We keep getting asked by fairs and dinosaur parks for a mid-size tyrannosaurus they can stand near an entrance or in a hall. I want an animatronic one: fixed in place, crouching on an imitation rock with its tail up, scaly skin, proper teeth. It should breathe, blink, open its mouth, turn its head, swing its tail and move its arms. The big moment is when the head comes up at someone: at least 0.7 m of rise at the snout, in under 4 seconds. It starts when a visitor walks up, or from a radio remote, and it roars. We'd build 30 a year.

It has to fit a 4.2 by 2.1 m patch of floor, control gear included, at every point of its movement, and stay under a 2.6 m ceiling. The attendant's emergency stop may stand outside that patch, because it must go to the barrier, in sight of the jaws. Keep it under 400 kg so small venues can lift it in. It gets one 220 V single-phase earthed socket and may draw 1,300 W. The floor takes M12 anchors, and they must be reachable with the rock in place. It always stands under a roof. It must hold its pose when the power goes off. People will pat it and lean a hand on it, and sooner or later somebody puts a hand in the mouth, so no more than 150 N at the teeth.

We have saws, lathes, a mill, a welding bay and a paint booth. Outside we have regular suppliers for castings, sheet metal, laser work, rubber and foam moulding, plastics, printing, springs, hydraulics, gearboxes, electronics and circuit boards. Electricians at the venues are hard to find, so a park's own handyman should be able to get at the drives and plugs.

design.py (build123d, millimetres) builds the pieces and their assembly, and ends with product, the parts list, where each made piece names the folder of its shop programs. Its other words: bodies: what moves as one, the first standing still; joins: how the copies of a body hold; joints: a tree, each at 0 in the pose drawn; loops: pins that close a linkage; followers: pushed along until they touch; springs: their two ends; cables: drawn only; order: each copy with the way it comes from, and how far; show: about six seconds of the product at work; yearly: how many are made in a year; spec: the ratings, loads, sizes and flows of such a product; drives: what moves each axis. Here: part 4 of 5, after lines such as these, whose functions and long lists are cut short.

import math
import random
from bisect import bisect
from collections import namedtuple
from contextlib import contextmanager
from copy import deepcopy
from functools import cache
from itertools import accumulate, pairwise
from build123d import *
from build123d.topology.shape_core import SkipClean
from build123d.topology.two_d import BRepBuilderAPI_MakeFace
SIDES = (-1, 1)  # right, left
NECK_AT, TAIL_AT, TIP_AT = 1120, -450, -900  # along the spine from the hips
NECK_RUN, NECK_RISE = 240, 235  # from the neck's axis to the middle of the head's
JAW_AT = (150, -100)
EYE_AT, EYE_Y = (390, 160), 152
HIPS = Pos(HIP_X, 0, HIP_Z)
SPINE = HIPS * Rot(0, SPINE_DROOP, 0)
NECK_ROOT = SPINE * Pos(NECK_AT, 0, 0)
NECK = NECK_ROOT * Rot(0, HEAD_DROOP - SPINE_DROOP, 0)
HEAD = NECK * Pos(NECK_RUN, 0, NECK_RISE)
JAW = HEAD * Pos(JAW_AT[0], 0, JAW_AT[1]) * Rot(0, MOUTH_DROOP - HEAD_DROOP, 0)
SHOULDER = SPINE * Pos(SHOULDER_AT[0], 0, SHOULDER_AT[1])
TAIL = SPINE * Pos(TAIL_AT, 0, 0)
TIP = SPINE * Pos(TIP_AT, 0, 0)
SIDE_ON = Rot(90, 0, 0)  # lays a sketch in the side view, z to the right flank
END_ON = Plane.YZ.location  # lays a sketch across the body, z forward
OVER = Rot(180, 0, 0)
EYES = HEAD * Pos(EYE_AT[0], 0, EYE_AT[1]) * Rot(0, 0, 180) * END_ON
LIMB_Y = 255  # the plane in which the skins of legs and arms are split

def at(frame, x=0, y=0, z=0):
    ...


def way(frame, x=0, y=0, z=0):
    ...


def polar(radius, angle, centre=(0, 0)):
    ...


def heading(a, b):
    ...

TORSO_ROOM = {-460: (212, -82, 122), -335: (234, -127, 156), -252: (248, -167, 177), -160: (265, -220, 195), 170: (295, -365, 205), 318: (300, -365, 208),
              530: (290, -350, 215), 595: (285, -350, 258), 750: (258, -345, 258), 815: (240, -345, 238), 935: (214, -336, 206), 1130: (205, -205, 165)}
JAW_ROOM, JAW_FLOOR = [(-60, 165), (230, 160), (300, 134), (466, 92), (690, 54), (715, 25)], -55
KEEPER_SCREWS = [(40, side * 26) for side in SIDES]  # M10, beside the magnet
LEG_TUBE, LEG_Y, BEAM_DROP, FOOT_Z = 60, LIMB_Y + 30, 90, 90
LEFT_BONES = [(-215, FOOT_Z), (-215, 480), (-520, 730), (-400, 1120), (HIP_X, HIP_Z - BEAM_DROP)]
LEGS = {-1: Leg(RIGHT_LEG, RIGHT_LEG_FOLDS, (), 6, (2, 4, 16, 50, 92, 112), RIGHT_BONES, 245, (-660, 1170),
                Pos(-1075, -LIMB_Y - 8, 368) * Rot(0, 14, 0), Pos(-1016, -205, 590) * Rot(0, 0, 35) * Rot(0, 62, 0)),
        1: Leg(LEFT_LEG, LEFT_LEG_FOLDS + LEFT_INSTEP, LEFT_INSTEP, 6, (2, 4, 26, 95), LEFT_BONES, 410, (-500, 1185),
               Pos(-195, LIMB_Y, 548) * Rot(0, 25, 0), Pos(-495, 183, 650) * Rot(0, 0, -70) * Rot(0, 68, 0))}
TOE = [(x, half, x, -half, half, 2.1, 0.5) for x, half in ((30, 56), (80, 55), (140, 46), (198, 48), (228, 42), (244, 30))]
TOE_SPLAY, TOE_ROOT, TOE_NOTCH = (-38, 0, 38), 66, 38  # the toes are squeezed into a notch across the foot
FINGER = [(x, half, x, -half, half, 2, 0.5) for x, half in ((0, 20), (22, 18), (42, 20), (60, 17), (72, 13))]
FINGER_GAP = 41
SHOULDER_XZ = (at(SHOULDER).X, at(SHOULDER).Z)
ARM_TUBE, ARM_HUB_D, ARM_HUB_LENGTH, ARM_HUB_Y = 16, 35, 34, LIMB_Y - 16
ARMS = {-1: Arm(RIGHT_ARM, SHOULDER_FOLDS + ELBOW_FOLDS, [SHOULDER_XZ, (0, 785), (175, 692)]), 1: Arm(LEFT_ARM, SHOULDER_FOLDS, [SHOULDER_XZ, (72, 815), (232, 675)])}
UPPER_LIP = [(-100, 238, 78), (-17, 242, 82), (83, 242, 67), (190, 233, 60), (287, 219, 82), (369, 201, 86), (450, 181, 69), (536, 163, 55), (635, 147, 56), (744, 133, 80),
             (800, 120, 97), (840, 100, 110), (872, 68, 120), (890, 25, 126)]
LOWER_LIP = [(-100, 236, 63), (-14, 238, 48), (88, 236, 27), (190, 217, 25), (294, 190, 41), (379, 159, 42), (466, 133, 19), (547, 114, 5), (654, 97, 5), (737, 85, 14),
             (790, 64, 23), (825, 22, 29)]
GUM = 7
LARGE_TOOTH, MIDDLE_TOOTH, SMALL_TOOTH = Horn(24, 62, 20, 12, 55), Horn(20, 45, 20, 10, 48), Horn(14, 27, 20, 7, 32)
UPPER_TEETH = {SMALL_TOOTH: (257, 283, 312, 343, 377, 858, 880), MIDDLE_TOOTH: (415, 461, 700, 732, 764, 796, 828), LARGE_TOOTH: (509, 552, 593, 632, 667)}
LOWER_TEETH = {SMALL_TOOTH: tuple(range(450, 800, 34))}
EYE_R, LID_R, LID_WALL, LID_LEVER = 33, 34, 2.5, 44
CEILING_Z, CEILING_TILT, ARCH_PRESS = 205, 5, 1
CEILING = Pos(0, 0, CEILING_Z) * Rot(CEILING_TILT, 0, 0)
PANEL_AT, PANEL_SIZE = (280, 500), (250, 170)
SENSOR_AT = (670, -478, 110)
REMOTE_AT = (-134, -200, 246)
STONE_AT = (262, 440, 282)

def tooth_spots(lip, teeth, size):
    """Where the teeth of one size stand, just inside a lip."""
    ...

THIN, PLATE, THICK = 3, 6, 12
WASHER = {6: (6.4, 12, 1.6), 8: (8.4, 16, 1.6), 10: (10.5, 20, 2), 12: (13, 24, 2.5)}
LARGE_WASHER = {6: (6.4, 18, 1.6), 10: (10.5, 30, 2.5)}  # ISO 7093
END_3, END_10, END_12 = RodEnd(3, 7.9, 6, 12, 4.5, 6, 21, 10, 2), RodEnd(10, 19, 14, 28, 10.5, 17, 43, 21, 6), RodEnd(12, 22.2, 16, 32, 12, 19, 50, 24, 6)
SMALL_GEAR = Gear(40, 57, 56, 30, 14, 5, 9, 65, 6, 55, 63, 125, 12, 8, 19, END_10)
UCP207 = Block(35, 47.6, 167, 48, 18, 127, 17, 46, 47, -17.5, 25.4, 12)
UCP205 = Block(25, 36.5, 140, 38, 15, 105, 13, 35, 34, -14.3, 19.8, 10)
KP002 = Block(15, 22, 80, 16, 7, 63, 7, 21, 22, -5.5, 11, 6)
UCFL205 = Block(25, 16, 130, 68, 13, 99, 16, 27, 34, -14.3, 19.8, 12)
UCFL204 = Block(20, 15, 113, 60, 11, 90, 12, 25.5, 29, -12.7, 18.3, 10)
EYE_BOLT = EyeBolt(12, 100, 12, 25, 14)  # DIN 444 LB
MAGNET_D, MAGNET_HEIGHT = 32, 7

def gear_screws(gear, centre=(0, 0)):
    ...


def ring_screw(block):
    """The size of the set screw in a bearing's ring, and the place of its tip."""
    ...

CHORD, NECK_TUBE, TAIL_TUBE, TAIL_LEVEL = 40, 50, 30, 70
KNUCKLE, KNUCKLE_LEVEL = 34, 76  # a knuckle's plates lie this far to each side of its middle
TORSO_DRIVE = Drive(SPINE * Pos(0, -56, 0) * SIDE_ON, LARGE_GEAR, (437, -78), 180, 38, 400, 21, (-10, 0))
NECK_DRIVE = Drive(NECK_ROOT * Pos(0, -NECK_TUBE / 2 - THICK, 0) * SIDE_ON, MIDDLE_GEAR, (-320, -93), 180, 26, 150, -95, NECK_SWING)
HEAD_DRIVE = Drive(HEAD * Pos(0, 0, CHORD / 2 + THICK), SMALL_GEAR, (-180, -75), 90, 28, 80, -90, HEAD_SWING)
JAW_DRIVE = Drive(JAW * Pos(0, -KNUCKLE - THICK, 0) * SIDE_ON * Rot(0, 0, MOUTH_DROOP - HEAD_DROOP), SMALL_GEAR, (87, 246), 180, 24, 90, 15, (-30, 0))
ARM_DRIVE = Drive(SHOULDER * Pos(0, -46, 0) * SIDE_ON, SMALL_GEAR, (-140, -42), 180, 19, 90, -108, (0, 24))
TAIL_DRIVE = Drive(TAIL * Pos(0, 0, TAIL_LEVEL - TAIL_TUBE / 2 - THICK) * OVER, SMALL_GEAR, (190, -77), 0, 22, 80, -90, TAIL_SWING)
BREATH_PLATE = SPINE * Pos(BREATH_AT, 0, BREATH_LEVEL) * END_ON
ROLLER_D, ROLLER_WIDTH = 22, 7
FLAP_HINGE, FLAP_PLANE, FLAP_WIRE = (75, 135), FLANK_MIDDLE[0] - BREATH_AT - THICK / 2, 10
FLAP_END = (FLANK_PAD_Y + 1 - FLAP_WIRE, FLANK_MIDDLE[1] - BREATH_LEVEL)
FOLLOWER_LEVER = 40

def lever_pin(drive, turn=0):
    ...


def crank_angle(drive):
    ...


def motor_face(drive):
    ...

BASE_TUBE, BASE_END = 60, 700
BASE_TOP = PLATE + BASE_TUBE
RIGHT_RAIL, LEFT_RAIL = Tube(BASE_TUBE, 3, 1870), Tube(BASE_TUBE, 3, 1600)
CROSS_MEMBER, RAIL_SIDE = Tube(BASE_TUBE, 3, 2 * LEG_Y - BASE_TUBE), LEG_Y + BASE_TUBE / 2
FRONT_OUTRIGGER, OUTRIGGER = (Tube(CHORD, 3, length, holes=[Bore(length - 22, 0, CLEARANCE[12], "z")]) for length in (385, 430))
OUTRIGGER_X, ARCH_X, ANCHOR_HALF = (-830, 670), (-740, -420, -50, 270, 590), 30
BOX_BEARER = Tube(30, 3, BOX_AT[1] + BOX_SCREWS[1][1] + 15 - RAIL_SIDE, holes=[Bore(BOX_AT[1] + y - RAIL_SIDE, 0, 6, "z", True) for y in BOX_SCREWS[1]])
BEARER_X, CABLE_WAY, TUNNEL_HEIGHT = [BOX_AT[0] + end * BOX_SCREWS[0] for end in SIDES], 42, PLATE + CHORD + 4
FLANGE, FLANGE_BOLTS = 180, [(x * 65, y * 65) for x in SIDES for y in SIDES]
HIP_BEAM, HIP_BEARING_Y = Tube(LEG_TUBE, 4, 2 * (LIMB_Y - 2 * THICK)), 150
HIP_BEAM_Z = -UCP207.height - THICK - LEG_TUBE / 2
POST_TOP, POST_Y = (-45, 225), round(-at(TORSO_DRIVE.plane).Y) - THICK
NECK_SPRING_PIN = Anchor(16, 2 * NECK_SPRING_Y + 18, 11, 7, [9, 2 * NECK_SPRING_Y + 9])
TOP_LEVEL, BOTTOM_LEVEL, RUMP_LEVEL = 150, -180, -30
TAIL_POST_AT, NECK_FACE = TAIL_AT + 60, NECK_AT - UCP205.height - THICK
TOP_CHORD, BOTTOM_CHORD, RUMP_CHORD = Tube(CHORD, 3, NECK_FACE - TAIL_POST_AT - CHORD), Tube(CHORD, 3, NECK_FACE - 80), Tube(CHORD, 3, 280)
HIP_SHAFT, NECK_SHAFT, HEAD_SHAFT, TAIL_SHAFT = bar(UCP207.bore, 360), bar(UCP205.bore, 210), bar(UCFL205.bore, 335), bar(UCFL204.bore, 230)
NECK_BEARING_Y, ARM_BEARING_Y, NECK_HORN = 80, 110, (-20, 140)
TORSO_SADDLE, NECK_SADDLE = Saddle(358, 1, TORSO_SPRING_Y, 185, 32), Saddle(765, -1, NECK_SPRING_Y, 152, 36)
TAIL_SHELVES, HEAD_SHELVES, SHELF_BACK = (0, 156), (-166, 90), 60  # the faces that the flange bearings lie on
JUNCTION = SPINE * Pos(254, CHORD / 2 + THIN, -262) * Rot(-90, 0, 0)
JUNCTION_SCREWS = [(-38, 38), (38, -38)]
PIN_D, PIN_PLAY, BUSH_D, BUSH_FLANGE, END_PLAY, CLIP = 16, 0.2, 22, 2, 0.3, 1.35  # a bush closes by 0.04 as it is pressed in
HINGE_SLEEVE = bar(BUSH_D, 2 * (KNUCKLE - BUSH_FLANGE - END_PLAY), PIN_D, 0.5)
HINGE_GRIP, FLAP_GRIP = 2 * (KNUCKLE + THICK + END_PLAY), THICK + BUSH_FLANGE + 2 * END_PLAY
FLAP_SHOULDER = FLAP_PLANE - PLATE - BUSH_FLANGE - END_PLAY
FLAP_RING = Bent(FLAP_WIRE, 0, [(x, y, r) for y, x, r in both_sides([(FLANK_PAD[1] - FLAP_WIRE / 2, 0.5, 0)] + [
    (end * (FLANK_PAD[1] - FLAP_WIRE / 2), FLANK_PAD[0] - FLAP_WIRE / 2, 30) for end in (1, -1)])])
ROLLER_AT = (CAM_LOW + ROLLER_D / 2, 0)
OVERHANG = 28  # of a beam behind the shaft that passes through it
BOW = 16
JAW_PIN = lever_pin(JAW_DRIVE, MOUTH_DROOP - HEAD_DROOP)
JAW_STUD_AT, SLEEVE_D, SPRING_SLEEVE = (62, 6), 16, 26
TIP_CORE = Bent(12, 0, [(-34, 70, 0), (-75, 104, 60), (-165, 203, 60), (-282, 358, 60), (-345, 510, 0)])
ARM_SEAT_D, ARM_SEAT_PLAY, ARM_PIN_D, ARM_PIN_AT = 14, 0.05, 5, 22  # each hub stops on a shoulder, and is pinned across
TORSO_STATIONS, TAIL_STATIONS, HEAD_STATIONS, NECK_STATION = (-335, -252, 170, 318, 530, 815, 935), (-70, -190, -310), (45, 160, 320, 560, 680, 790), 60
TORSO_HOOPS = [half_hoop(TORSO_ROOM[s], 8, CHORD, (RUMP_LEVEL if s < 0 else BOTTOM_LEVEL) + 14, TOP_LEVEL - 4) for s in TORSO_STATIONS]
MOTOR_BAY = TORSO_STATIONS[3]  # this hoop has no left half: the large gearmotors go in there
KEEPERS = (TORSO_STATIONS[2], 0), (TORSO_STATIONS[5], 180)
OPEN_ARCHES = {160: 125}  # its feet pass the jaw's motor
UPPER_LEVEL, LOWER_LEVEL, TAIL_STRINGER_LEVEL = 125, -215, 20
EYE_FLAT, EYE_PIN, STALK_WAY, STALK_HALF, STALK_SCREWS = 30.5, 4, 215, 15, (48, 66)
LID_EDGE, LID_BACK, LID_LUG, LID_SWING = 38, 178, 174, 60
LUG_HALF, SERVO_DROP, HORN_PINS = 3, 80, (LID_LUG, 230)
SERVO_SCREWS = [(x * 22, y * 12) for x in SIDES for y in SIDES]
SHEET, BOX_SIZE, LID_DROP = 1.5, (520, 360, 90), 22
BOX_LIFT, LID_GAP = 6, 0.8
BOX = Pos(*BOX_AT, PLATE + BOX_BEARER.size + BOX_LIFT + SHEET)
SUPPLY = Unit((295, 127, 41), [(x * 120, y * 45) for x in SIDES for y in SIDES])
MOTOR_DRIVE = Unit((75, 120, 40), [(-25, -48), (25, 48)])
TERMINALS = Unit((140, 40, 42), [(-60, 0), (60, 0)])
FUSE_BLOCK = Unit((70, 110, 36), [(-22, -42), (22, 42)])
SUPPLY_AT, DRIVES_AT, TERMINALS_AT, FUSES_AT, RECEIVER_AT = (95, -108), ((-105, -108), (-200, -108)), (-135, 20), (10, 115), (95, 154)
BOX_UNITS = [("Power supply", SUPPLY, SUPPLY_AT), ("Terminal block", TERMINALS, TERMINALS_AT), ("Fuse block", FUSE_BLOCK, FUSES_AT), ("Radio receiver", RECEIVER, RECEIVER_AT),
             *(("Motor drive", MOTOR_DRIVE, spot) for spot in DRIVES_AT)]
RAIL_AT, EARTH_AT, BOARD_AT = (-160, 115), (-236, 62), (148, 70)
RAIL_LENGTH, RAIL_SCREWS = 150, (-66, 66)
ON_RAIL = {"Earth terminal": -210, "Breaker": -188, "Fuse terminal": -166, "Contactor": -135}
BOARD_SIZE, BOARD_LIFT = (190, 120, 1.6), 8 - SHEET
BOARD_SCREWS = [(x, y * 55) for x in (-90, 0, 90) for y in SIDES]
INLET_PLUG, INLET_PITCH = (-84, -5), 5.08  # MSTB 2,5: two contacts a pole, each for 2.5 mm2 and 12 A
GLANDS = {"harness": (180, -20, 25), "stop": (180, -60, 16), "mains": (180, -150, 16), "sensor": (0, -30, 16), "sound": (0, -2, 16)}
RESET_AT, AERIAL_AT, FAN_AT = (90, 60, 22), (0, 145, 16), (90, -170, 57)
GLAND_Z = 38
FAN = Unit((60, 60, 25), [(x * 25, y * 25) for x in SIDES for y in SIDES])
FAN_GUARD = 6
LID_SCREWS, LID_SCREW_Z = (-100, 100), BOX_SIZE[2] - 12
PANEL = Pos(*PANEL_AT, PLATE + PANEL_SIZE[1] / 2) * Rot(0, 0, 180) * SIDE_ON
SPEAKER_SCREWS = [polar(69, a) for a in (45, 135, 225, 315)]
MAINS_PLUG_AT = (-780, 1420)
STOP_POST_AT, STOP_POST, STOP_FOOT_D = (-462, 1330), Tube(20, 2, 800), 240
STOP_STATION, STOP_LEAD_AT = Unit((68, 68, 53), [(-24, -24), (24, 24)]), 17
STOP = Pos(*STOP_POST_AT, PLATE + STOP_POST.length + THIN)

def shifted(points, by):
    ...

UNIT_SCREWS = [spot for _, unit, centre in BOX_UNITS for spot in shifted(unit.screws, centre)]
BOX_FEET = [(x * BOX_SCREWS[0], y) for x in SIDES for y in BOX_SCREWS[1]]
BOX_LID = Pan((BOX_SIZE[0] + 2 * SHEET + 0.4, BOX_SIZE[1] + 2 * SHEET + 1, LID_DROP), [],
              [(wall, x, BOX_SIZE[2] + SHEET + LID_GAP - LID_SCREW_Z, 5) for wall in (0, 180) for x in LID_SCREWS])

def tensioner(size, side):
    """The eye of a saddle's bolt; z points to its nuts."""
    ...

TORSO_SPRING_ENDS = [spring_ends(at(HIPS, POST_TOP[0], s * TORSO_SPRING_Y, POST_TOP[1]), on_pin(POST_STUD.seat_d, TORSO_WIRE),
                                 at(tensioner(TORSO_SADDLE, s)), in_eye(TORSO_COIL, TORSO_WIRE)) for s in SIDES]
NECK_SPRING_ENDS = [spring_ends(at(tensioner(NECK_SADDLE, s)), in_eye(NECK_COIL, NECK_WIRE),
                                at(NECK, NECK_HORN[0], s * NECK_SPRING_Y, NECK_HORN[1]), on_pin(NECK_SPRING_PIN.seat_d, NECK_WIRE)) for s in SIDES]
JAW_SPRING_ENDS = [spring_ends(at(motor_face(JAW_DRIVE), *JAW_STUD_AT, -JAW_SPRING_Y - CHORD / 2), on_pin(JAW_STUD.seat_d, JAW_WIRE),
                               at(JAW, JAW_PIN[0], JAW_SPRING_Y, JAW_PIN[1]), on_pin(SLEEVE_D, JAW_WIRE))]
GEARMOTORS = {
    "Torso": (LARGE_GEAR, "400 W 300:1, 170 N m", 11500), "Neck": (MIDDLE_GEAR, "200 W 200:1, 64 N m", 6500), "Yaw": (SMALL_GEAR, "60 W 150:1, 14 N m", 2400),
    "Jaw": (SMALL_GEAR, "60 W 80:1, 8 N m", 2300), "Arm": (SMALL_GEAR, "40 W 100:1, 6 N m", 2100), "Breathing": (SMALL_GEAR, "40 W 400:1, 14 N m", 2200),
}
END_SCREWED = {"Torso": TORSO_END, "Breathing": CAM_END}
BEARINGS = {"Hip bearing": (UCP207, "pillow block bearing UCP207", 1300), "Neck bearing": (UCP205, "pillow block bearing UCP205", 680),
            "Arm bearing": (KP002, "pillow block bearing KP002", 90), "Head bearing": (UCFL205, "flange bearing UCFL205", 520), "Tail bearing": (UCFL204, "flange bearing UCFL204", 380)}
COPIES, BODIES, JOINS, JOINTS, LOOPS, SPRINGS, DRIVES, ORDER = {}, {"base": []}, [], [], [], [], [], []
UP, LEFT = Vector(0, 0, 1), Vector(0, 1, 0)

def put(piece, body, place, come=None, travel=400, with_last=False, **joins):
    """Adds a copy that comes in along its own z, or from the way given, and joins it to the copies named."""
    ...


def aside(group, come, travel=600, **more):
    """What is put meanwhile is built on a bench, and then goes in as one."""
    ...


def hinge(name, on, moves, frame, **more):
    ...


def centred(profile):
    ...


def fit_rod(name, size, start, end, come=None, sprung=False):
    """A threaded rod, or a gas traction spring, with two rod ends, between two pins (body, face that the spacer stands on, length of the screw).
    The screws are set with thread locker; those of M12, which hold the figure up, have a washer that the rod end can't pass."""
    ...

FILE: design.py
def fit_gearmotor(use, on, turning, face, motor_way, wheel, wheel_way, come, wheel_come=None, end_screw=None):
    """A gearmotor behind its plate, and the crank or cam on its shaft. An end screw is set with thread locker."""
    gear = GEARMOTORS[use][0]
    keyed_face = face * Rot(0, 0, wheel_way)
    seat = keyed_face * Pos(0, 0, PLATE + gear.gap)
    parts = [put(f"{use} gearmotor", on, face * Rot(0, 0, motor_way + 180), come),
             put(f"{use} gearmotor shaft", turning, keyed_face, with_last=True)]
    for k, spot in enumerate(gear_screws(gear)):
        put("Screw M6x16" if gear == SMALL_GEAR else "Bolt M8x20", on, face * Pos(*spot, PLATE), travel=30, with_last=k)
    put(wheel, turning, seat, wheel_come, 30)
    if end_screw:
        end = END_SCREWED[use]
        clamped = keyed_face * Pos(0, 0, end.shoulder + end.seat)
        put(f"Large washer M{end.screw}", turning, clamped, travel=10)
        put(end_screw, turning, clamped * Pos(0, 0, LARGE_WASHER[end.screw][2]), travel=end.depth + 4)
    else:
        put("Set screw M6x10", turning, seat * Pos(gear.key_top + 10, 0, gear.crank / 2) * Rot(0, 90, 0), travel=14)
    hinge(turning, on, turning, seat)
    return parts


def fit_drive(joint, name, use, drive, on, rocked, rated, speed, come, rod_come=None, crank_come=None, end_screw=None):
    angle, turning, size = crank_angle(drive), f"{name.lower()} crank", drive.gear.end
    parts = fit_gearmotor(use, on, turning, motor_face(drive), drive.motor_way, f"{name} crank", angle + 180, come, crank_come, end_screw)
    screw_length = 30 if size == END_10 else 45
    pins = (turning, drive.plane * Pos(*polar(drive.throw, angle, drive.centre)), screw_length), (rocked, drive.plane * Pos(*lever_pin(drive)), screw_length)
    if size == END_12:
        for (body, face, _), thickness, outward in zip(pins, (drive.gear.crank, THICK), (angle, drive.angle)):
            put("Thin nut M12", body, face * Pos(0, 0, -thickness) * OVER, way(face, *polar(1, outward)), 30)
    fit_rod(name.lower(), size, *pins, rod_come, sprung=drive is JAW_DRIVE)
    DRIVES.append({"joint": joint, "by": parts, "rated": rated, "peak": 1.5 * rated, "speed": speed})


def fit_bearing(name, on, turning, place):
    d, tip = ring_screw(BEARINGS[name][0])
    put(name, on, place, travel=200)
    put(name + " ring", turning, place, with_last=True)
    put(f"Set screw M{d}x{d}", turning, place * tip * Pos(0, 0, d), travel=2 * d)


def bolt_pillow_block(block, on, place, length):
    for end in SIDES:
        foot = place * Pos(end * block.span / 2, block.foot - block.height, 0) * Rot(-90, 0, 0)
        put(f"Washer M{block.screw}", on, foot, travel=40)
        put(f"Screw M{block.screw}x{length}", on, foot * Pos(0, 0, WASHER[block.screw][2]), travel=40)


def fit_flange_bearings(name, block, on, turning, frame, levels, length):
    d = block.screw
    for level, turn in zip(levels, (OVER, Location())):
        face = frame * Pos(0, 0, level) * turn * Rot(0, 0, 90)
        fit_bearing(name, on, turning, face * Pos(0, 0, block.height))
        for end in SIDES:
            put(f"Washer M{d}", on, face * Pos(end * block.span / 2, 0, block.foot), travel=40)
            put(f"Screw M{d}x{length}", on, face * Pos(end * block.span / 2, 0, block.foot + WASHER[d][2]), travel=length + 5)
            put(f"Lock nut M{d}", on, face * Pos(end * block.span / 2, 0, -PLATE) * OVER, travel=length - block.foot - PLATE - 1.5)


def fit_bushes(body, middle, knuckles):
    for knuckle, turn in zip(knuckles, (OVER, Location())):
        place = middle * turn * Pos(0, 0, KNUCKLE)
        put("Bush", body, place, way(place, z=-1), 20, press=knuckle)


def fit_hinge_pin(body, middle):
    place = middle * Pos(0, 0, -HINGE_GRIP / 2)
    put("Hinge pin", body, place, way(place, z=-1), 110)
    put("E-clip", body, place * Pos(0, 0, HINGE_GRIP + 0.025), way(place, x=-1), 25)


def fit_springs(piece, first, second, ends):
    for a, b in ends:
        copy = put(piece, first, Plane(a, x_dir=LEFT.cross(b - a), z_dir=b - a).location, LEFT * math.copysign(1, a.Y), 45)
        SPRINGS.append({"copy": copy, "from": [first, a], "to": [second, b]})


def fit_tensioners(name, size, run):
    """Each eye bolt is drawn up by its nut until the thin nut, which sets the spring's length, seats on the saddle."""
    for side in SIDES:
        eye = tensioner(size, side)
        with aside(f"{HAND[side].lower()} {name} tensioner", [way(eye, z=-run), LEFT * side * 300]):
            put("Eye bolt", "torso", eye)
            put("Thin nut M12", "torso", eye * Pos(0, 0, size.stand_off - THICK) * OVER, way(eye, z=1), EYE_BOLT.length)
        for piece, level in (("Washer M12", size.stand_off), ("Nut M12", size.stand_off + WASHER[12][2])):
            put(piece, "torso", eye * Pos(0, 0, level), travel=EYE_BOLT.length - level + 1)


def fit_cage(name, body, frame, stations, beams, stringers, right_only=()):
    """The half hoops of each side are slid onto their stringers and welded, and then welded to the beams."""
    hoops = {side: {} for side in SIDES}
    for side in SIDES:
        def fit(numbers, come):
            for k in numbers:
                if side < 0 or stations[k] not in right_only:
                    hoops[side][k] = put(f"{name} hoop {k + 1}", body, frame * Pos(stations[k], 0, 0) * Rot(0, 0, 90 - 90 * side) * END_ON, come, weld=beams(stations[k]))

        first, onward = stringers[0][2].start, way(frame, x=stations[-1] - stations[0]) * 1.2
        fit(range(first), LEFT * side)
        with aside(f"{HAND[side]} {name} cage".lower(), LEFT * side):
            rods = [put(stringers[0][0], body, frame * Pos(0, 0, stringers[0][1]) * Rot(90 - 90 * side, 0, 0))]
            fit(range(first, len(stations)), [LEFT * side * 30, onward])
            rods += [put(piece, body, frame * Pos(0, 0, level) * Rot(90 - 90 * side, 0, 0), [LEFT * side * -100, onward]) for piece, level, _ in stringers[1:]]
        JOINS.extend([rod, hoop, "weld"] for rod, (_, _, span) in zip(rods, stringers) for k, hoop in hoops[side].items() if k in span)
    return {side: list(hoops[side].values()) for side in SIDES}


def moves(frame, *steps):
    return [way(frame, *step) for step in steps]


def fit_skin(part, body, carriers):
    right = put(f"Right {part} skin", body, Location(), -LEFT, 500, glue=carriers[-1])
    return [right, put(f"Left {part} skin", body, Location(), LEFT, 500, glue=[right, *carriers[1]])]


HAND = {-1: "Right", 1: "Left"}
UPRIGHT = Rot(0, -90, 0)
OUTRIGGERS = (-1, "Front outrigger", FRONT_OUTRIGGER), (1, "Outrigger", OUTRIGGER)

def build_base():
    level = PLATE + BASE_TUBE / 2
    rails = {-1: put("Right rail", "base", Pos(BASE_END - RIGHT_RAIL.length, -LEG_Y, level))}
    across = [put("Cross member", "base", Pos(x, -CROSS_MEMBER.length / 2, level) * Rot(0, 0, 90), weld=rails[-1]) for x in (*OUTRIGGER_X, LEFT_BONES[0][0])]
    rails[1] = put("Left rail", "base", Pos(BASE_END - LEFT_RAIL.length, LEG_Y, level), LEFT, weld=across)
    for x in BEARER_X:
        put("Box bearer", "base", Pos(x, RAIL_SIDE, PLATE + BOX_BEARER.size / 2) * Rot(0, 0, 90), weld=rails[1])
    for side, piece, tube in OUTRIGGERS:
        for x in OUTRIGGER_X:
            root = Pos(x, side * RAIL_SIDE, 0) * Rot(0, 0, side * 90)
            outrigger = put(piece, "base", root * Pos(0, 0, PLATE + CHORD / 2), weld=rails[side])
            put("Nut M12", "base", root * Pos(tube.holes[0].x, 0, PLATE + CHORD - tube.wall) * OVER, LEFT * side, 60, weld=outrigger)
            put("Anchor plate", "base", root * Pos(tube.length, 0, 0), -UP, 50, weld=outrigger)
            put("Outrigger gusset", "base", root * Pos(0, PLATE / 2, PLATE + CHORD) * SIDE_ON, UP, 50, weld=[outrigger, rails[side]])
        if side < 0:
            put("Sensor plate", "base", Pos(SENSOR_AT) * SIDE_ON * Pos(0, 0, -THIN), UP, weld=outrigger)
        put("Leg flange", "base", Pos(LEGS[side].bones[0][0], side * LEG_Y, BASE_TOP), weld=rails[side])
    stay = put("Panel stay", "base", Pos(PANEL_AT[0] - 100, RAIL_SIDE, level) * Rot(0, 0, 90), weld=rails[1])
    put("Service panel", "base", PANEL, weld=stay)
    arches = [put("Rock arch", "base", Pos(x, 0, BASE_TOP) * END_ON, UP, weld=rails.values()) for x in ARCH_X]
    put("Loudspeaker", "base", PANEL, UP)
    for k, spot in enumerate(SPEAKER_SCREWS):
        put("Screw M4x10", "base", PANEL * Pos(*spot, THIN), with_last=k)
    fit_in_wall("Infrared sensor", Pos(SENSOR_AT) * SIDE_ON, 22, THIN, 45)
    return arches


def fit_in_wall(piece, face, thread, wall, depth):
    put(piece, "base", face, travel=depth + 5)
    put(f"Ring nut M{thread}", "base", face * Pos(0, 0, -wall) * OVER, travel=depth)


def fit_lifting_eyes():
    for side, _, tube in OUTRIGGERS:
        for x in OUTRIGGER_X:
            top = Pos(x, side * (RAIL_SIDE + tube.holes[0].x), PLATE + CHORD) * Rot(0, 0, side * 90)
            put("Lifting eye", "base", top, travel=30)


def box_wall(wall, along):
    """A place on the outside of the control box, z outward."""
    return BOX * Rot(0, 0, wall) * Pos(BOX_SIZE[wall % 180 // 90] / 2, along, GLAND_Z - SHEET) * END_ON


def build_controls():
    under, intake = Pos(0, 0, -SHEET) * OVER, box_wall(*FAN_AT[:2])
    for k, spot in enumerate(BOX_FEET):
        put("Box foot", "base", BOX * Pos(*spot, -SHEET - BOX_LIFT), with_last=k)
    with aside("control box", UP):
        box = put("Control box", "base", BOX * Pos(0, 0, -SHEET))
        for k, spot in enumerate(shifted(BOARD_SCREWS, BOARD_AT)):
            put("Standoff", "base", BOX * Pos(*spot, -SHEET), -UP, 20, with_last=k, press=box)
        for piece, (wall, along, thread), depth in (*((f"Gland M{spot[2]}", spot, 12) for spot in GLANDS.values()), ("Aerial", AERIAL_AT, 12), ("Reset button", RESET_AT, 45)):
            fit_in_wall(piece, box_wall(wall, along), thread, SHEET, depth)
        put("Fan", "base", intake * under, UP)
        put("Fan filter", "base", intake, travel=20)
        for k, spot in enumerate(FAN.screws):
            put("Screw M4x16", "base", intake * Pos(*spot, FAN_GUARD), travel=20, with_last=k)
        for piece, _, spot in BOX_UNITS:
            put(piece, "base", BOX * Pos(*spot))
        for k, spot in enumerate(UNIT_SCREWS):
            put("Screw M4x8", "base", BOX * Pos(*spot) * under, travel=20, with_last=k)
        rail = put("DIN rail", "base", BOX * Pos(*RAIL_AT))
        for spot, level in ((EARTH_AT, 0), *(((RAIL_AT[0] + x, RAIL_AT[1]), 1) for x in RAIL_SCREWS)):
            put("Screw M4x10", "base", BOX * Pos(*spot) * under, travel=20)
            put("Lock nut M4", "base", BOX * Pos(*spot, level))
        for piece, x in ON_RAIL.items():
            put(piece, "base", BOX * Pos(x, RAIL_AT[1]), snap=rail)
        put("Show board", "base", BOX * Pos(*BOARD_AT, BOARD_LIFT))
        for k, spot in enumerate(shifted(BOARD_SCREWS, BOARD_AT)):
            put("Screw M3x8", "base", BOX * Pos(*spot, BOARD_LIFT + BOARD_SIZE[2]), with_last=k)
    for k, spot in enumerate(BOX_FEET):
        put("Screw M6x20", "base", BOX * Pos(*spot), with_last=k)
    put("Box lid", "base", BOX * Pos(0, 0, BOX_SIZE[2] + LID_GAP) * OVER, UP)
    for side in SIDES:
        for y in LID_SCREWS:
            put("Tapping screw", "base", BOX * Pos(side * BOX_LID.size[0] / 2, y, LID_SCREW_Z - SHEET) * Rot(0, 90 * side, 0), travel=20)
    put("Mains plug", "base", Pos(*MAINS_PLUG_AT, 18) * Rot(-90, 0, 0), UP)
    with aside("stop post", LEFT):
        foot = put("Stop post foot", "base", Pos(STOP_POST_AT))
        post = put("Stop post", "base", Pos(*STOP_POST_AT, PLATE) * UPRIGHT, UP, weld=foot)
        put("Stop post top", "base", STOP * Pos(0, 0, -THIN), weld=post)
        put("Stop button", "base", STOP)
        for k, spot in enumerate(STOP_STATION.screws):
            put("Screw M4x10", "base", STOP * Pos(*spot, -THIN) * OVER, travel=20, with_last=k)


def hip_flange(side):
    """The face on which a leg's flange meets the hip beam's, z outward."""
    bones = LEGS[side].bones
    return Pos(bones[-1][0], side * (LIMB_Y - THICK), bones[-1][1]) * Rot(0, -heading(*bones[-2:]), 0) * Rot(-90 * side, 0, 0)


def bolt_flanges(face):
    for k, spot in enumerate(FLANGE_BOLTS):
        put("Flange bolt", "base", face * Pos(*spot, THICK), travel=55, with_last=k)


def build_hip_frame():
    beam = put("Hip beam", "base", HIPS * Pos(0, -HIP_BEAM.length / 2, HIP_BEAM_Z) * Rot(0, 0, 90))
    for side, piece in zip(SIDES, ("Torque arm", "Spring post")):
        post = put(piece, "base", HIPS * Pos(0, side * (POST_Y + THICK / 2) + THICK / 2, 0) * SIDE_ON, LEFT * side, weld=beam)
        put("Post stud", "base", HIPS * Pos(POST_TOP[0], side * POST_Y, POST_TOP[1]) * Rot(-90 * side, 0, 0), weld=post)
        put("Bearing seat", "base", HIPS * Pos(0, side * HIP_BEARING_Y, -UCP207.height - THICK), weld=beam)
        put("Hip flange", "base", hip_flange(side) * Pos(0, 0, -THICK), weld=beam)


def keeper_foot(station, turn):
    """On the floor of the torso's room, beside a hoop; x points along the hatch."""
    return SPINE * Pos(station, 0, TORSO_ROOM[station][1]) * Rot(0, 0, turn) * Pos(TORSO_HOOPS[0].d / 2, 0, 0)


def hatch_screws():
    """Where the sleeves of the hatch's screws stand on the keepers, z downward."""
    return [keeper_foot(*keeper) * Pos(*spot, MAGNET_HEIGHT) * OVER for keeper in KEEPERS for spot in KEEPER_SCREWS]


def build_spine():
    forward, up = way(SPINE, x=1), way(SPINE, z=1)
    blocks = [HIPS * Pos(0, side * HIP_BEARING_Y, 0) * Rot(0, 0, 90 + 90 * side) * SIDE_ON for side in SIDES]
    with aside("spine", moves(SPINE, (85, 0, 170), (30, 0, 225), (300, 0, 200))):
        top = put("Top chord", "torso", SPINE * Pos(TAIL_POST_AT + CHORD, 0, TOP_LEVEL))
        neck_post = put("Neck post", "torso", SPINE * Pos(NECK_FACE - CHORD / 2, 0, BOTTOM_LEVEL + CHORD / 2) * UPRIGHT, -up, weld=top)
        bottom = put("Bottom chord", "torso", SPINE * Pos(NECK_FACE - BOTTOM_CHORD.length, 0, BOTTOM_LEVEL), -up, weld=neck_post)
        tail_post = put("Tail post", "torso", SPINE * Pos(TAIL_POST_AT + CHORD / 2, 0, RUMP_LEVEL - CHORD / 2) * UPRIGHT, -forward, weld=top)
        rump = put("Rump chord", "torso", SPINE * Pos(TAIL_POST_AT + CHORD, 0, RUMP_LEVEL), -up, weld=tail_post)
        cheeks = [put("Hip cheek", "torso", SPINE * Pos(0, side * (CHORD + PLATE) / 2 + PLATE / 2, 0) * SIDE_ON, LEFT * side, weld=[top, bottom, rump]) for side in SIDES]
        put("Hip shaft", "torso", SPINE * SIDE_ON * centred(HIP_SHAFT), weld=cheeks)
        put("Torso motor plate", "torso", motor_face(TORSO_DRIVE), weld=[top, bottom])
        put("Neck motor plate", "torso", motor_face(NECK_DRIVE), weld=[top, bottom])
        put("Arm motor plate", "torso", motor_face(ARM_DRIVE), weld=bottom)
        put("Tail motor plate", "torso", motor_face(TAIL_DRIVE), LEFT, weld=tail_post)
        breathing_plate = put("Breathing plate", "torso", BREATH_PLATE, -up, 90, weld=top)
        for side in SIDES:
            put("Flap pin", "torso", BREATH_PLATE * Pos(side * FLAP_HINGE[0], FLAP_HINGE[1], PLATE + FLAP_SHOULDER), travel=30, weld=breathing_plate)
        put("Neck bearing plate", "torso", SPINE * Pos(NECK_FACE, 0, 0) * END_ON, weld=neck_post)
        put("Shoulder plate", "torso", SHOULDER * Pos(0, 0, KP002.height), -up, weld=bottom)
        put("Junction plate", "torso", JUNCTION * Pos(0, 0, -THIN), weld=bottom)
        put("Follower lug", "torso", TAIL * Pos(0, -FOLLOWER_LEVER, KNUCKLE_LEVEL + KNUCKLE), -LEFT, weld=tail_post)
        for level in (TAIL_SHELVES[0], TAIL_SHELVES[1] - PLATE):
            put("Tail shelf", "torso", TAIL * Pos(0, 0, level) * Rot(0, 0, 180), -forward, weld=tail_post)
        for piece, size in (("Torso saddle", TORSO_SADDLE), ("Neck saddle", NECK_SADDLE)):
            put(piece, "torso", SPINE * Pos(size.station - THICK * (size.facing > 0), 0, 0) * END_ON, up, weld=top)
        hoops = fit_cage("Torso", "torso", SPINE, TORSO_STATIONS, lambda station: [top, rump if station < 0 else bottom],
                         [("Upper stringer", UPPER_LEVEL, range(2, 7)), ("Lower stringer", LOWER_LEVEL, range(2, 6))], [MOTOR_BAY])
        for (station, turn), k in zip(KEEPERS, (2, -2)):
            put("Hatch keeper", "torso", keeper_foot(station, turn) * Pos(0, 0, MAGNET_HEIGHT), -up, weld=[hoops[side][k] for side in SIDES])
        for place in blocks:
            fit_bearing("Hip bearing", "base", "torso", place)
    for place in blocks:
        bolt_pillow_block(UCP207, "base", place, 35)
    hinge("torso pitch", "base", "torso", SPINE * SIDE_ON, range=[0, -TORSO_DRIVE.swing[0]])
    return hoops


def build_torso_drive():
    fit_drive("torso pitch", "Torso", "Torso", TORSO_DRIVE, "torso", "base", 1800, 5, moves(SPINE, (0, 50, 0), (13, 0, 0), (0, 300, 0)), moves(SPINE, (0, -40, 0), (0, 0, -80), (0, -200, 0)),
              end_screw="Button screw M10x20")
    put("Junction box", "torso", JUNCTION, moves(SPINE, (0, 20, 0), (0, 0, -250)))
    for spot in JUNCTION_SCREWS:
        put("Screw M4x10", "torso", JUNCTION * Pos(*spot, -THIN) * OVER, travel=20)


def build_breathing():
    parts = fit_gearmotor("Breathing", "torso", "breathing", BREATH_PLATE, 180, "Breathing cam", 0, moves(SPINE, (-27, 0, 0), (0, -350, 0)), end_screw="Screw M6x16")
    DRIVES.append({"joint": "breathing", "by": parts, "rated": 14, "peak": 21, "speed": 45})
    roller_z = FLAP_PLANE - 2 * WASHER[8][2] - ROLLER_WIDTH
    for side in SIDES:
        flap, pivot = f"{HAND[side].lower()} flap", BREATH_PLATE * Pos(side * FLAP_HINGE[0], FLAP_HINGE[1], FLAP_PLANE)
        roller, back = BREATH_PLATE * Pos(side * ROLLER_AT[0], 0, roller_z), way(SPINE, x=-1)
        with aside(flap, moves(SPINE, (28, 0, 0), (0, side * 60, -75), (0, side * 300, -110))):
            rocker = put("Flap rocker", flap, BREATH_PLATE * Pos(0, 0, FLAP_PLANE + THICK / 2) * Rot(0, 90 - 90 * side, 0) * Pos(0, 0, -THICK / 2))
            put("Flap ring", flap, BREATH_PLATE * Pos(side * (FLAP_END[0] + FLAP_RING.d / 2), FLAP_END[1], FLAP_PLANE + THICK / 2) * Rot(0, 90 * side, 0), weld=rocker)
            put("Bush", flap, pivot, back, 20, press=rocker)
            for k in (1, 0):
                put("Washer M8", flap, roller * Pos(0, 0, ROLLER_WIDTH + k * WASHER[8][2]), back, 20)
            put("Cam roller", flap, roller, back, 20)
            put("Screw M8x20", flap, roller * OVER, travel=30)
        put("E-clip", "torso", pivot * Pos(0, 0, THICK + END_PLAY + 0.025) * Rot(0, 0, -90), way(SPINE, z=1), 25)
        hinge(flap, "torso", flap, pivot * Rot(90 - 90 * side, 0, 0), range=[0, 4.5])


def build_arm_shaft():
    blocks = [SHOULDER * Pos(0, side * ARM_BEARING_Y, 0) * Rot(0, 0, 90 - 90 * side) * Rot(-90, 0, 0) for side in SIDES]
    with aside("arm shaft", way(SPINE, z=-1), 200):
        shaft = put("Arm shaft", "arms", SHOULDER * SIDE_ON)
        put("Arm lever", "arms", ARM_DRIVE.plane * Pos(0, 0, -THICK) * Rot(0, 0, ARM_DRIVE.angle), weld=shaft)
        for place in blocks:
            fit_bearing("Arm bearing", "torso", "arms", place)
    for place in blocks:
        bolt_pillow_block(KP002, "torso", place, 16)
    hinge("arms", "torso", "arms", SHOULDER * SIDE_ON, range=ARM_DRIVE.swing)


def build_tail():
    back, up, knuckle = way(SPINE, x=-1), way(SPINE, z=1), TIP * Pos(0, 0, KNUCKLE_LEVEL)
    with aside("tail frame", back, 200):
        beam = put("Tail beam", "tail", TAIL * Pos(OVERHANG, 0, TAIL_LEVEL) * Rot(0, 0, 180))
        shaft = put("Tail shaft", "tail", TAIL * Pos(0, 0, sum(TAIL_SHELVES) / 2) * centred(TAIL_SHAFT), weld=beam)
        put("Tail lever", "tail", TAIL_DRIVE.plane * Pos(0, 0, -THICK) * Rot(0, 0, TAIL_DRIVE.angle), weld=[beam, shaft])
        put("Hinge sleeve", "tail", knuckle * centred(HINGE_SLEEVE), weld=beam)
        hoops = fit_cage("Tail", "tail", TAIL, TAIL_STATIONS, lambda station: [beam], [("Tail stringer", TAIL_STRINGER_LEVEL, range(3))])
    fit_flange_bearings("Tail bearing", UCFL204, "torso", "tail", TAIL, TAIL_SHELVES, 35)
    hinge("tail yaw", "torso", "tail", TAIL * Pos(0, 0, TAIL_LEVEL), range=TAIL_DRIVE.swing)
    fit_drive("tail yaw", "Tail", "Yaw", TAIL_DRIVE, "torso", "tail", 48, 20, moves(SPINE, (0, 0, 30), (90, 0, 0), (0, 300, 0)),
              moves(SPINE, (0, 0, -110), (-120, 0, 0), (0, 0, -200)), moves(SPINE, (0, 0, -30), (60, 0, 0), (0, 300, 0)))
    with aside("tip frame", back, 200):
        web = put("Tip web", "tail tip", knuckle * Pos(0, TIP_CORE.d / 2 + PLATE, 0) * SIDE_ON)
        core = put("Tip core", "tail tip", TIP * SIDE_ON, weld=web)
        plates = [put("Tip knuckle", "tail tip", knuckle * Pos(0, 0, end * (KNUCKLE + THICK / 2) - THICK / 2), up * end, 15, weld=web) for end in SIDES]
        fit_bushes("tail tip", knuckle, plates)
    fit_hinge_pin("tail", knuckle * OVER)
    hinge("tail tip", "tail", "tail tip", knuckle)
    fit_rod("follower", END_10, ("torso", TAIL * Pos(0, -FOLLOWER_LEVER, KNUCKLE_LEVEL + KNUCKLE) * OVER, 30), ("tail tip", knuckle * Pos(0, FOLLOWER_LEVER, KNUCKLE) * OVER, 30),
            moves(SPINE, (0, 0, -2.5), (TIP_AT - TAIL_AT, 2 * FOLLOWER_LEVER, 0), (0, 100, 0)))
    return core, hoops


def build_neck():
    forward, up = way(NECK, x=1), way(NECK, z=1)
    blocks = [NECK_ROOT * Pos(0, side * NECK_BEARING_Y, 0) * Rot(-90 * side, 0, 0) * Rot(0, 0, -90) for side in SIDES]
    with aside("neck frame", way(SPINE, x=1), 300):
        beam = put("Neck beam", "neck", NECK * Pos(-NECK_TUBE / 2, 0, 0))
        post = put("Head post", "neck", NECK * Pos(NECK_RUN - SHELF_BACK - NECK_TUBE / 2, 0, NECK_TUBE / 2) * UPRIGHT, up, weld=beam)
        put("Neck shaft", "neck", NECK * SIDE_ON * centred(NECK_SHAFT), weld=beam)
        put("Neck lever", "neck", NECK * Pos(0, -NECK_TUBE / 2, 0) * SIDE_ON, weld=beam)
        crest = put("Neck horn", "neck", NECK * Pos(0, THICK / 2, 0) * SIDE_ON, up, weld=beam)
        put("Neck spring pin", "neck", NECK * Pos(NECK_HORN[0], 0, NECK_HORN[1]) * SIDE_ON * Pos(0, 0, -NECK_SPRING_PIN.length / 2), weld=crest)
        put("Head motor plate", "neck", motor_face(HEAD_DRIVE), weld=post)
        for level in (HEAD_SHELVES[0], HEAD_SHELVES[1] - PLATE):
            put("Head shelf", "neck", HEAD * Pos(0, 0, level), forward, weld=post)
        hoops = {side: [put("Neck hoop", "neck", NECK_ROOT * Pos(NECK_STATION, 0, 0) * Rot(0, 0, 90 - 90 * side) * END_ON, [forward * 20, LEFT * side * 400], weld=beam)]
                 for side in SIDES}
        for place in blocks:
            fit_bearing("Neck bearing", "torso", "neck", place)
    for place in blocks:
        bolt_pillow_block(UCP205, "torso", place, 30)
    hinge("neck pitch", "torso", "neck", NECK * SIDE_ON, range=NECK_DRIVE.swing)
    fit_drive("neck pitch", "Neck", "Neck", NECK_DRIVE, "torso", "neck", 350, 10, moves(SPINE, (0, 70, 0), (-355, 0, 0), (0, 300, 0)), moves(SPINE, (0, -115, 0), (195, 0, 0), (0, -250, 0)))
    return hoops


def build_skull():
    forward, up = way(HEAD, x=1), way(HEAD, z=1)
    with aside("skull frame", forward, 200):
        beam = put("Skull beam", "head", HEAD * Pos(-OVERHANG, 0, 0))
        shaft = put("Head shaft", "head", HEAD * Pos(0, 0, sum(HEAD_SHELVES) / 2) * centred(HEAD_SHAFT), weld=beam)
        put("Head lever", "head", HEAD_DRIVE.plane * Pos(0, 0, -THICK) * Rot(0, 0, HEAD_DRIVE.angle), weld=[beam, shaft])
        jaw_beam = put("Jaw beam", "head", HEAD * Pos(-OVERHANG, 0, JAW_AT[1]), -up, weld=shaft)
        put("Hinge sleeve", "head", JAW * SIDE_ON * centred(HINGE_SLEEVE), weld=jaw_beam)
        carrier = put("Jaw motor plate", "head", motor_face(JAW_DRIVE), weld=beam)
        put("Jaw stud", "head", motor_face(JAW_DRIVE) * Pos(*JAW_STUD_AT, PLATE) * OVER, weld=carrier)
        put("Eye plate", "head", EYES * Pos(0, 0, -STALK_HALF - THIN), up, weld=beam)
        bow = put("Snout bow", "head", HEAD * Pos(0, 0, (CHORD - BOW) / 2), forward, 900, weld=beam)
        hoops = [put(f"Head hoop {k}", "head", HEAD * Pos(station, 0, 0) * END_ON, up, weld=[beam, bow][station in OPEN_ARCHES:]) for k, station in enumerate(HEAD_STATIONS, 1)]
    fit_flange_bearings("Head bearing", UCFL205, "neck", "head", HEAD, HEAD_SHELVES, 40)
    hinge("head yaw", "neck", "head", HEAD, range=HEAD_DRIVE.swing)
    fit_drive("head yaw", "Head", "Yaw", HEAD_DRIVE, "neck", "head", 38, 25, moves(HEAD, (0, 0, -30), (0, -400, 0)))
    return hoops


def build_jaw():
    middle = JAW * Rot(-90, 0, 0)
    with aside("jaw frame", way(JAW, z=-1), 200):
        bow = put("Jaw bow", "jaw", JAW * Pos(0, 0, JAW_FLOOR + BOW / 2 - 1))
        plates = [put("Jaw knuckle", "jaw", JAW * Pos(0, side * (KNUCKLE + THICK / 2) + THICK / 2, 0) * SIDE_ON, way(JAW, z=1), weld=bow) for side in SIDES]
        fit_bushes("jaw", middle, plates)
        anchor = JAW * Pos(JAW_PIN[0], KNUCKLE + THICK, JAW_PIN[1]) * Rot(-90, 0, 0)
        put("Spring sleeve", "jaw", anchor)
        put("Washer M10", "jaw", anchor * Pos(0, 0, SPRING_SLEEVE))
        put("Screw M10x40", "jaw", anchor * Pos(0, 0, SPRING_SLEEVE + WASHER[10][2]))
    fit_hinge_pin("head", middle)
    hinge("jaw", "head", "jaw", middle, range=[0, -JAW_DRIVE.swing[0]])
    fit_drive("jaw", "Jaw", "Jaw", JAW_DRIVE, "head", "jaw", 29, 38, moves(HEAD, (0, 30, 0), (-30, 0, 0), (0, 60, 0), (-215, 0, 0), (0, 300, 0)), moves(HEAD, (0, -30, 0), (0, 0, 400)))
    fit_springs("Jaw spring", "head", "jaw", JAW_SPRING_ENDS)
    return bow


def build_eyes():
    back, servo, lug_face = way(EYES, z=1), EYES * Pos(0, -SERVO_DROP, -STALK_HALF - THIN), EYES * Pos(0, 0, LUG_HALF)
    parts = [put("Eyelid servo", "head", servo, -back, 40), put("Eyelid servo shaft", "eyelid horn", servo, with_last=True)]
    for k, spot in enumerate(SERVO_SCREWS):
        put("Screw M3x8", "head", servo * Pos(*spot, THIN), travel=20, with_last=k)
    put("Eyelid horn", "eyelid horn", lug_face * Pos(0, -SERVO_DROP, -THIN), travel=20)
    put("Screw M3x8", "eyelid horn", lug_face * Pos(0, -SERVO_DROP, 0), travel=20)
    hinge("eyelids", "head", "eyelid horn", servo * OVER, range=[0, LID_SWING])
    DRIVES.append({"joint": "eyelids", "by": parts, "rated": 1, "peak": 1.5, "speed": 120})
    for side, horn_pin in zip(SIDES, HORN_PINS):
        lid, eye = f"{HAND[side].lower()} eyelid", EYES * Rot(0, 90 + 90 * side, 0) * Pos(EYE_Y, 0, 0)
        with aside(f"{HAND[side].lower()} eye", [back * 22, LEFT * side * 200]):
            eyeball = put("Eyeball", "head", eye)
            put("Eyelid", lid, eye, way(eye, *polar(1, (LID_EDGE + LID_BACK) / 2)), 80)
            put("Eye pin", "head", eye * Pos(0, 0, -35), travel=80, glue=eyeball)
        for x, y in (polar(r, STALK_WAY, (EYE_Y, 0)) for r in STALK_SCREWS):
            put("Tapping screw", "head", EYES * Pos(-side * x, y, -STALK_HALF - THIN) * OVER, travel=20)
        hinge(lid, "head", lid, eye * OVER)
        x, y = polar(LID_LEVER, LID_LUG, (EYE_Y, 0))
        fit_rod(lid, END_3, ("eyelid horn", lug_face * Pos(*polar(LID_LEVER, horn_pin, (0, -SERVO_DROP))), 12), (lid, lug_face * Pos(-side * x, y), 20),
                [back * 35, LEFT * side * 400])
        put("Lock nut M3", lid, EYES * Pos(-side * x, y, -LUG_HALF) * OVER, travel=12)


def build_mouth(piece, body, skins, lip, teeth, facing):
    """A jaw's lining, with its teeth glued in; facing is 1 for the lower jaw, -1 for the upper."""
    with aside(piece.lower(), way(JAW, z=facing), 200):
        gums = put(piece, body, JAW, glue=skins)
        for size, tooth in ((LARGE_TOOTH, "Large tooth"), (MIDDLE_TOOTH, "Middle tooth"), (SMALL_TOOTH, "Small tooth")):
            for k, spot in enumerate(tooth_spots(lip, teeth, size)):
                put(tooth, body, JAW * Pos(spot) * Rot(90 - 90 * facing, 0, 0) * Pos(0, 0, GUM), travel=30, with_last=k,
                    glue=[gums, skins[spot[1] > 0]])
        if facing > 0:
            put("Tongue", body, JAW, glue=gums)
    return gums


def fit_digit(body, place, skins):
    digit_copy = put("Digit", body, place * SIDE_ON, way(place, x=1), 80, glue=skins)
    put("Small claw", body, place * Pos(FINGER[-1][0], 0, 0) * Rot(0, 90, 180), travel=25, glue=digit_copy)


def build_arm(side):
    hub_place = SHOULDER * Pos(0, side * ARM_HUB_Y, 0) * Rot(-90 * side, 0, 0)
    split_plane = Pos(0, side * LIMB_Y, 0)
    with aside(f"{HAND[side].lower()} arm", LEFT * side, 200):
        hub = put("Arm hub", "arms", hub_place)
        core = put(f"{HAND[side]} arm tube", "arms", Pos(SHOULDER_XZ[0], side * (LIMB_Y + ARM_TUBE / 2), SHOULDER_XZ[1]) * SIDE_ON, -UP, weld=hub)
        inner = put(f"{HAND[side]} arm inner skin", "arms", split_plane, LEFT * -side, glue=core)
    put("Arm pin", "arms", hub_place * Pos(-ARM_HUB_D / 2, 0, ARM_PIN_AT) * Rot(0, 90, 0), travel=ARM_HUB_D + 5, press=[hub, "Arm shaft-1"])
    outer = put(f"{HAND[side]} arm outer skin", "arms", split_plane, LEFT * side, glue=[inner, hub])
    xa, za, xb, zb = ARMS[side].rows[-1][:4]
    for end, skin in zip(SIDES, (inner, outer)):
        fit_digit("arms", Pos((xa + xb) / 2, side * (LIMB_Y + end * FINGER_GAP / 2), (za + zb) / 2) * Rot(0, -90 - heading((xa, za), (xb, zb)), 0), skin)


def build_leg(side):
    """A leg's weldment with the inner half of its skin, bolted to the hip beam."""
    bones, names = LEGS[side].bones, ("sole", "foot", "shin", "thigh")
    with aside(f"{HAND[side].lower()} leg", LEFT * side):
        parts = [put("Leg flange", "base", Pos(bones[0][0], side * LEG_Y, FOOT_Z - THICK))]
        for name, (a, b) in zip(names[1 - len(bones):], pairwise(bones)):
            parts.append(put(f"{HAND[side]} {name} tube", "base", Pos(a[0], side * LEG_Y, a[1]) * Rot(0, -heading(a, b), 0), LEFT * side, weld=parts[-1]))
        put("Leg flange", "base", hip_flange(side), LEFT * -side, weld=parts[-1])
        inner = put(f"{HAND[side]} leg inner skin", "base", Pos(0, side * LIMB_Y, 0), LEFT * -side, glue=parts[1:-1])
    bolt_flanges(hip_flange(side))
    return [inner, *parts[1:]]


def dress_leg(side, carriers):
    leg = LEGS[side]
    outer = put(f"{HAND[side]} leg outer skin", "base", Pos(0, side * LIMB_Y, 0), LEFT * side, glue=carriers)
    with aside(f"{HAND[side].lower()} toes", way(leg.toes, 1, 0, 0.3).normalized(), 150):
        toes = put("Toes", "base", leg.toes * SIDE_ON, glue=[outer, carriers[0]])
        for splay in TOE_SPLAY:
            put("Foot claw", "base", leg.toes * Rot(0, 0, splay) * Pos(TOE[-1][0], 0, 0) * Rot(0, 90, 180), travel=40, glue=toes)
    fit_digit("base", leg.dewclaw, carriers[0])


def fit_hatch():
    """The belly opens the way to the drives, the springs' nuts and the plugs. Its magnets carry it while the screws go in."""
    with aside("hatch", way(SPINE, z=-1), 200):
        right = put("Right hatch skin", "torso", Location())
        left = put("Left hatch skin", "torso", Location(), LEFT, glue=right)
        for k, keeper in enumerate(KEEPERS, 1):
            put("Pot magnet", "torso", keeper_foot(*keeper) * Pos(MAGNET_D, 0, 0), glue=[right, left], magnet=f"Hatch keeper-{k}")
    for piece, level in (("Spring sleeve", 0), ("Large washer M10", SPRING_SLEEVE), ("Screw M10x40", SPRING_SLEEVE + LARGE_WASHER[10][2])):
        for k, face in enumerate(hatch_screws()):
            put(piece, "torso", face * Pos(0, 0, level), travel=200, with_last=k)


def build_figure():
    """Each frame is welded with its cage and painted before a bearing or a drive goes in; then comes the skin from the ends inward, and last the limbs."""
    build_hip_frame()
    torso_hoops = build_spine()
    build_breathing()
    build_arm_shaft()
    tip_core, tail_hoops = build_tail()
    neck_hoops = build_neck()
    build_torso_drive()
    head_hoops = build_skull()
    build_eyes()
    jaw_bow = build_jaw()
    fit_drive("arms", "Arm", "Arm", ARM_DRIVE, "torso", "arms", 26, 24, moves(SPINE, (0, 70, 0), (0, 0, -250)), moves(SPINE, (0, -25, 0), (-130, 0, 0), (0, 0, -300)))
    fit_tensioners("torso", TORSO_SADDLE, 125)
    fit_tensioners("neck", NECK_SADDLE, 245)
    fit_springs("Torso spring", "base", "torso", TORSO_SPRING_ENDS)
    fit_springs("Neck spring", "torso", "neck", NECK_SPRING_ENDS)
    build_mouth("Mouth floor", "jaw", fit_skin("jaw", "jaw", {side: [jaw_bow] for side in SIDES}), LOWER_LIP, LOWER_TEETH, 1)
    build_mouth("Palate", "head", fit_skin("head", "head", {side: head_hoops for side in SIDES}), UPPER_LIP, UPPER_TEETH, -1)
    fit_skin("neck", "neck", neck_hoops)
    fit_skin("tip", "tail tip", {side: [tip_core] for side in SIDES})
    fit_skin("tail", "tail", tail_hoops)
    fit_skin("torso", "torso", torso_hoops)
    fit_hatch()
    for side in SIDES:
        build_arm(side)
    return {side: build_leg(side) for side in SIDES}

def build_all():
    arches = build_base()
    with aside("figure", UP):
        legs = build_figure()
    for side in SIDES:
        face = Pos(LEGS[side].bones[0][0], side * LEG_Y, FOOT_Z - THICK)
        bolt_flanges(face)
        for k, spot in enumerate(FLANGE_BOLTS):
            put("Lock nut M16", "base", face * Pos(*spot, -THICK) * OVER, travel=28, with_last=k)
    rear = put("Rear rock", "base", SIDE_ON, LEFT, 900, glue=arches[0])
    with aside("front of the rock", -LEFT, 1100):
        front = put("Front rock", "base", SIDE_ON, glue=[rear, *arches[:2]])
        put("Rock deck", "base", CEILING * Pos(0, 0, ARCH_PRESS), -UP, glue=front)
    fit_lifting_eyes()
    build_controls()
    for side in SIDES:
        dress_leg(side, legs[side])
    put("Stone", "base", Pos(STONE_AT) * SIDE_ON, UP, 80, glue=rear)
    put("Remote control", "base", Pos(REMOTE_AT) * Rot(0, 0, -28), travel=80, rests=front)


build_all()

# ---------------------------------------------------------------- cables
CABLES = []
BEND = 3.5  # radius, in diameters
PLUG_TOP, SIGNAL_TOP = BOARD_LIFT + BOARD_SIZE[2] + 12, BOARD_LIFT + BOARD_SIZE[2] + 7
SUPPLY_FACE, DRIVES_FACE = SUPPLY_AT[1] + SUPPLY.size[1] / 2, DRIVES_AT[0][1] + MOTOR_DRIVE.size[1] / 2
FUSES_SIDE, FUSES_FACE, CONTACTOR_SIDE = FUSES_AT[0] - FUSE_BLOCK.size[0] / 2, FUSES_AT[1] - FUSE_BLOCK.size[1] / 2, ON_RAIL["Contactor"] + 27
FLOOR = Location()


def cable(d, *runs, finish="black rubber"):
    """A cable along runs (body, frame, corners). A corner on no body is the slack loop across a joint."""
    corners = [(body, at(frame, *corner)) for body, frame, *points in runs for corner in points]
    ways = [(b - a).normalized() for (_, a), (_, b) in pairwise(corners)]
    through = [[*corners[0], ways[0]]]
    shares = [(b - a).length * (0.9 if k in (0, len(ways) - 1) else 0.48) for k, ((_, a), (_, b)) in enumerate(pairwise(corners))]
    for (before, _), (body, b), (after, _), (inward, outward), room_for in zip(corners, corners[1:], corners[2:], pairwise(ways), map(min, pairwise(shares))):
        reach = min(room_for, max(BEND * d * math.tan(math.radians(inward.get_angle(outward) / 2)), 2 * d)) if body else room_for
        through += [[body or before, b - inward * reach, inward], [body or after, b + outward * reach, outward]]
    CABLES.append({"d": d, "finish": finish, "through": [*through, [*corners[-1], ways[-1]]]})


def in_box(d, *corners, finish="black rubber"):
    cable(d, ("base", BOX, *corners), finish=finish)


def by_gland(name, *inside):
    return ("base", BOX, *inside), ("base", box_wall(*GLANDS[name][:2]), (0, 0, -22), (0, 0, 30 + BEND * GLANDS[name][2] * 0.64))


def wire_power():
    """Both poles of each 24 V branch: 16 mm2 from the supply, 6 mm2 to the drives and 2.5 mm2 to each of the four contacts of the board's inlet."""
    red, blue = "red plastic", "blue plastic"
    in_box(2.5, (ON_RAIL["Earth terminal"], 87, 12), (ON_RAIL["Earth terminal"], EARTH_AT[1], 12), (EARTH_AT[0] + 2, EARTH_AT[1], 6.5), finish="green plastic")
    in_box(7, (ON_RAIL["Breaker"], 73, 11), (ON_RAIL["Breaker"], 48, 11), (-48, 48, 11), (-48, SUPPLY_FACE, 11))
    in_box(8.5, (-36, SUPPLY_FACE, 28), (-36, 95, 28), (CONTACTOR_SIDE, 95, 28), finish=red)
    in_box(8.5, (CONTACTOR_SIDE, 112, 18), (FUSES_SIDE, 112, 18), finish=red)
    in_box(8.5, (20, SUPPLY_FACE, 20), (20, FUSES_FACE, 20), finish=blue)
    poles = [(x + end * 12, finish) for x, _ in reversed(DRIVES_AT) for end, finish in zip(SIDES, (red, blue))]
    for k, (x, finish) in enumerate(poles):
        in_box(5.5, (7 * k - 20, FUSES_FACE, 19), (7 * k - 20, -7 - 7 * k, 19), (x, -7 - 7 * k, 19), (x, DRIVES_FACE, 19), finish=finish)
        terminal = (-196 + 8 * k, TERMINALS_AT[1] - 12)
        in_box(5.5, (x, -62, MOTOR_DRIVE.size[2]), (x, -62, 62), (*terminal, 62), (*terminal, TERMINALS.size[2]))
    x, y = shifted([INLET_PLUG], BOARD_AT)[0]
    for k, finish in enumerate((blue, blue, red, red)):
        pin = k * INLET_PITCH
        in_box(3.6, (30, y + pin, FUSE_BLOCK.size[2]), (30, y + pin, 56), (x, y + pin, 56), (x, y + pin, PLUG_TOP), finish=finish)
    in_box(3, (FUSES_SIDE + FUSE_BLOCK.size[0], 165, 28), (-FAN_AT[1] - FAN.size[0] / 2, 165, 28))
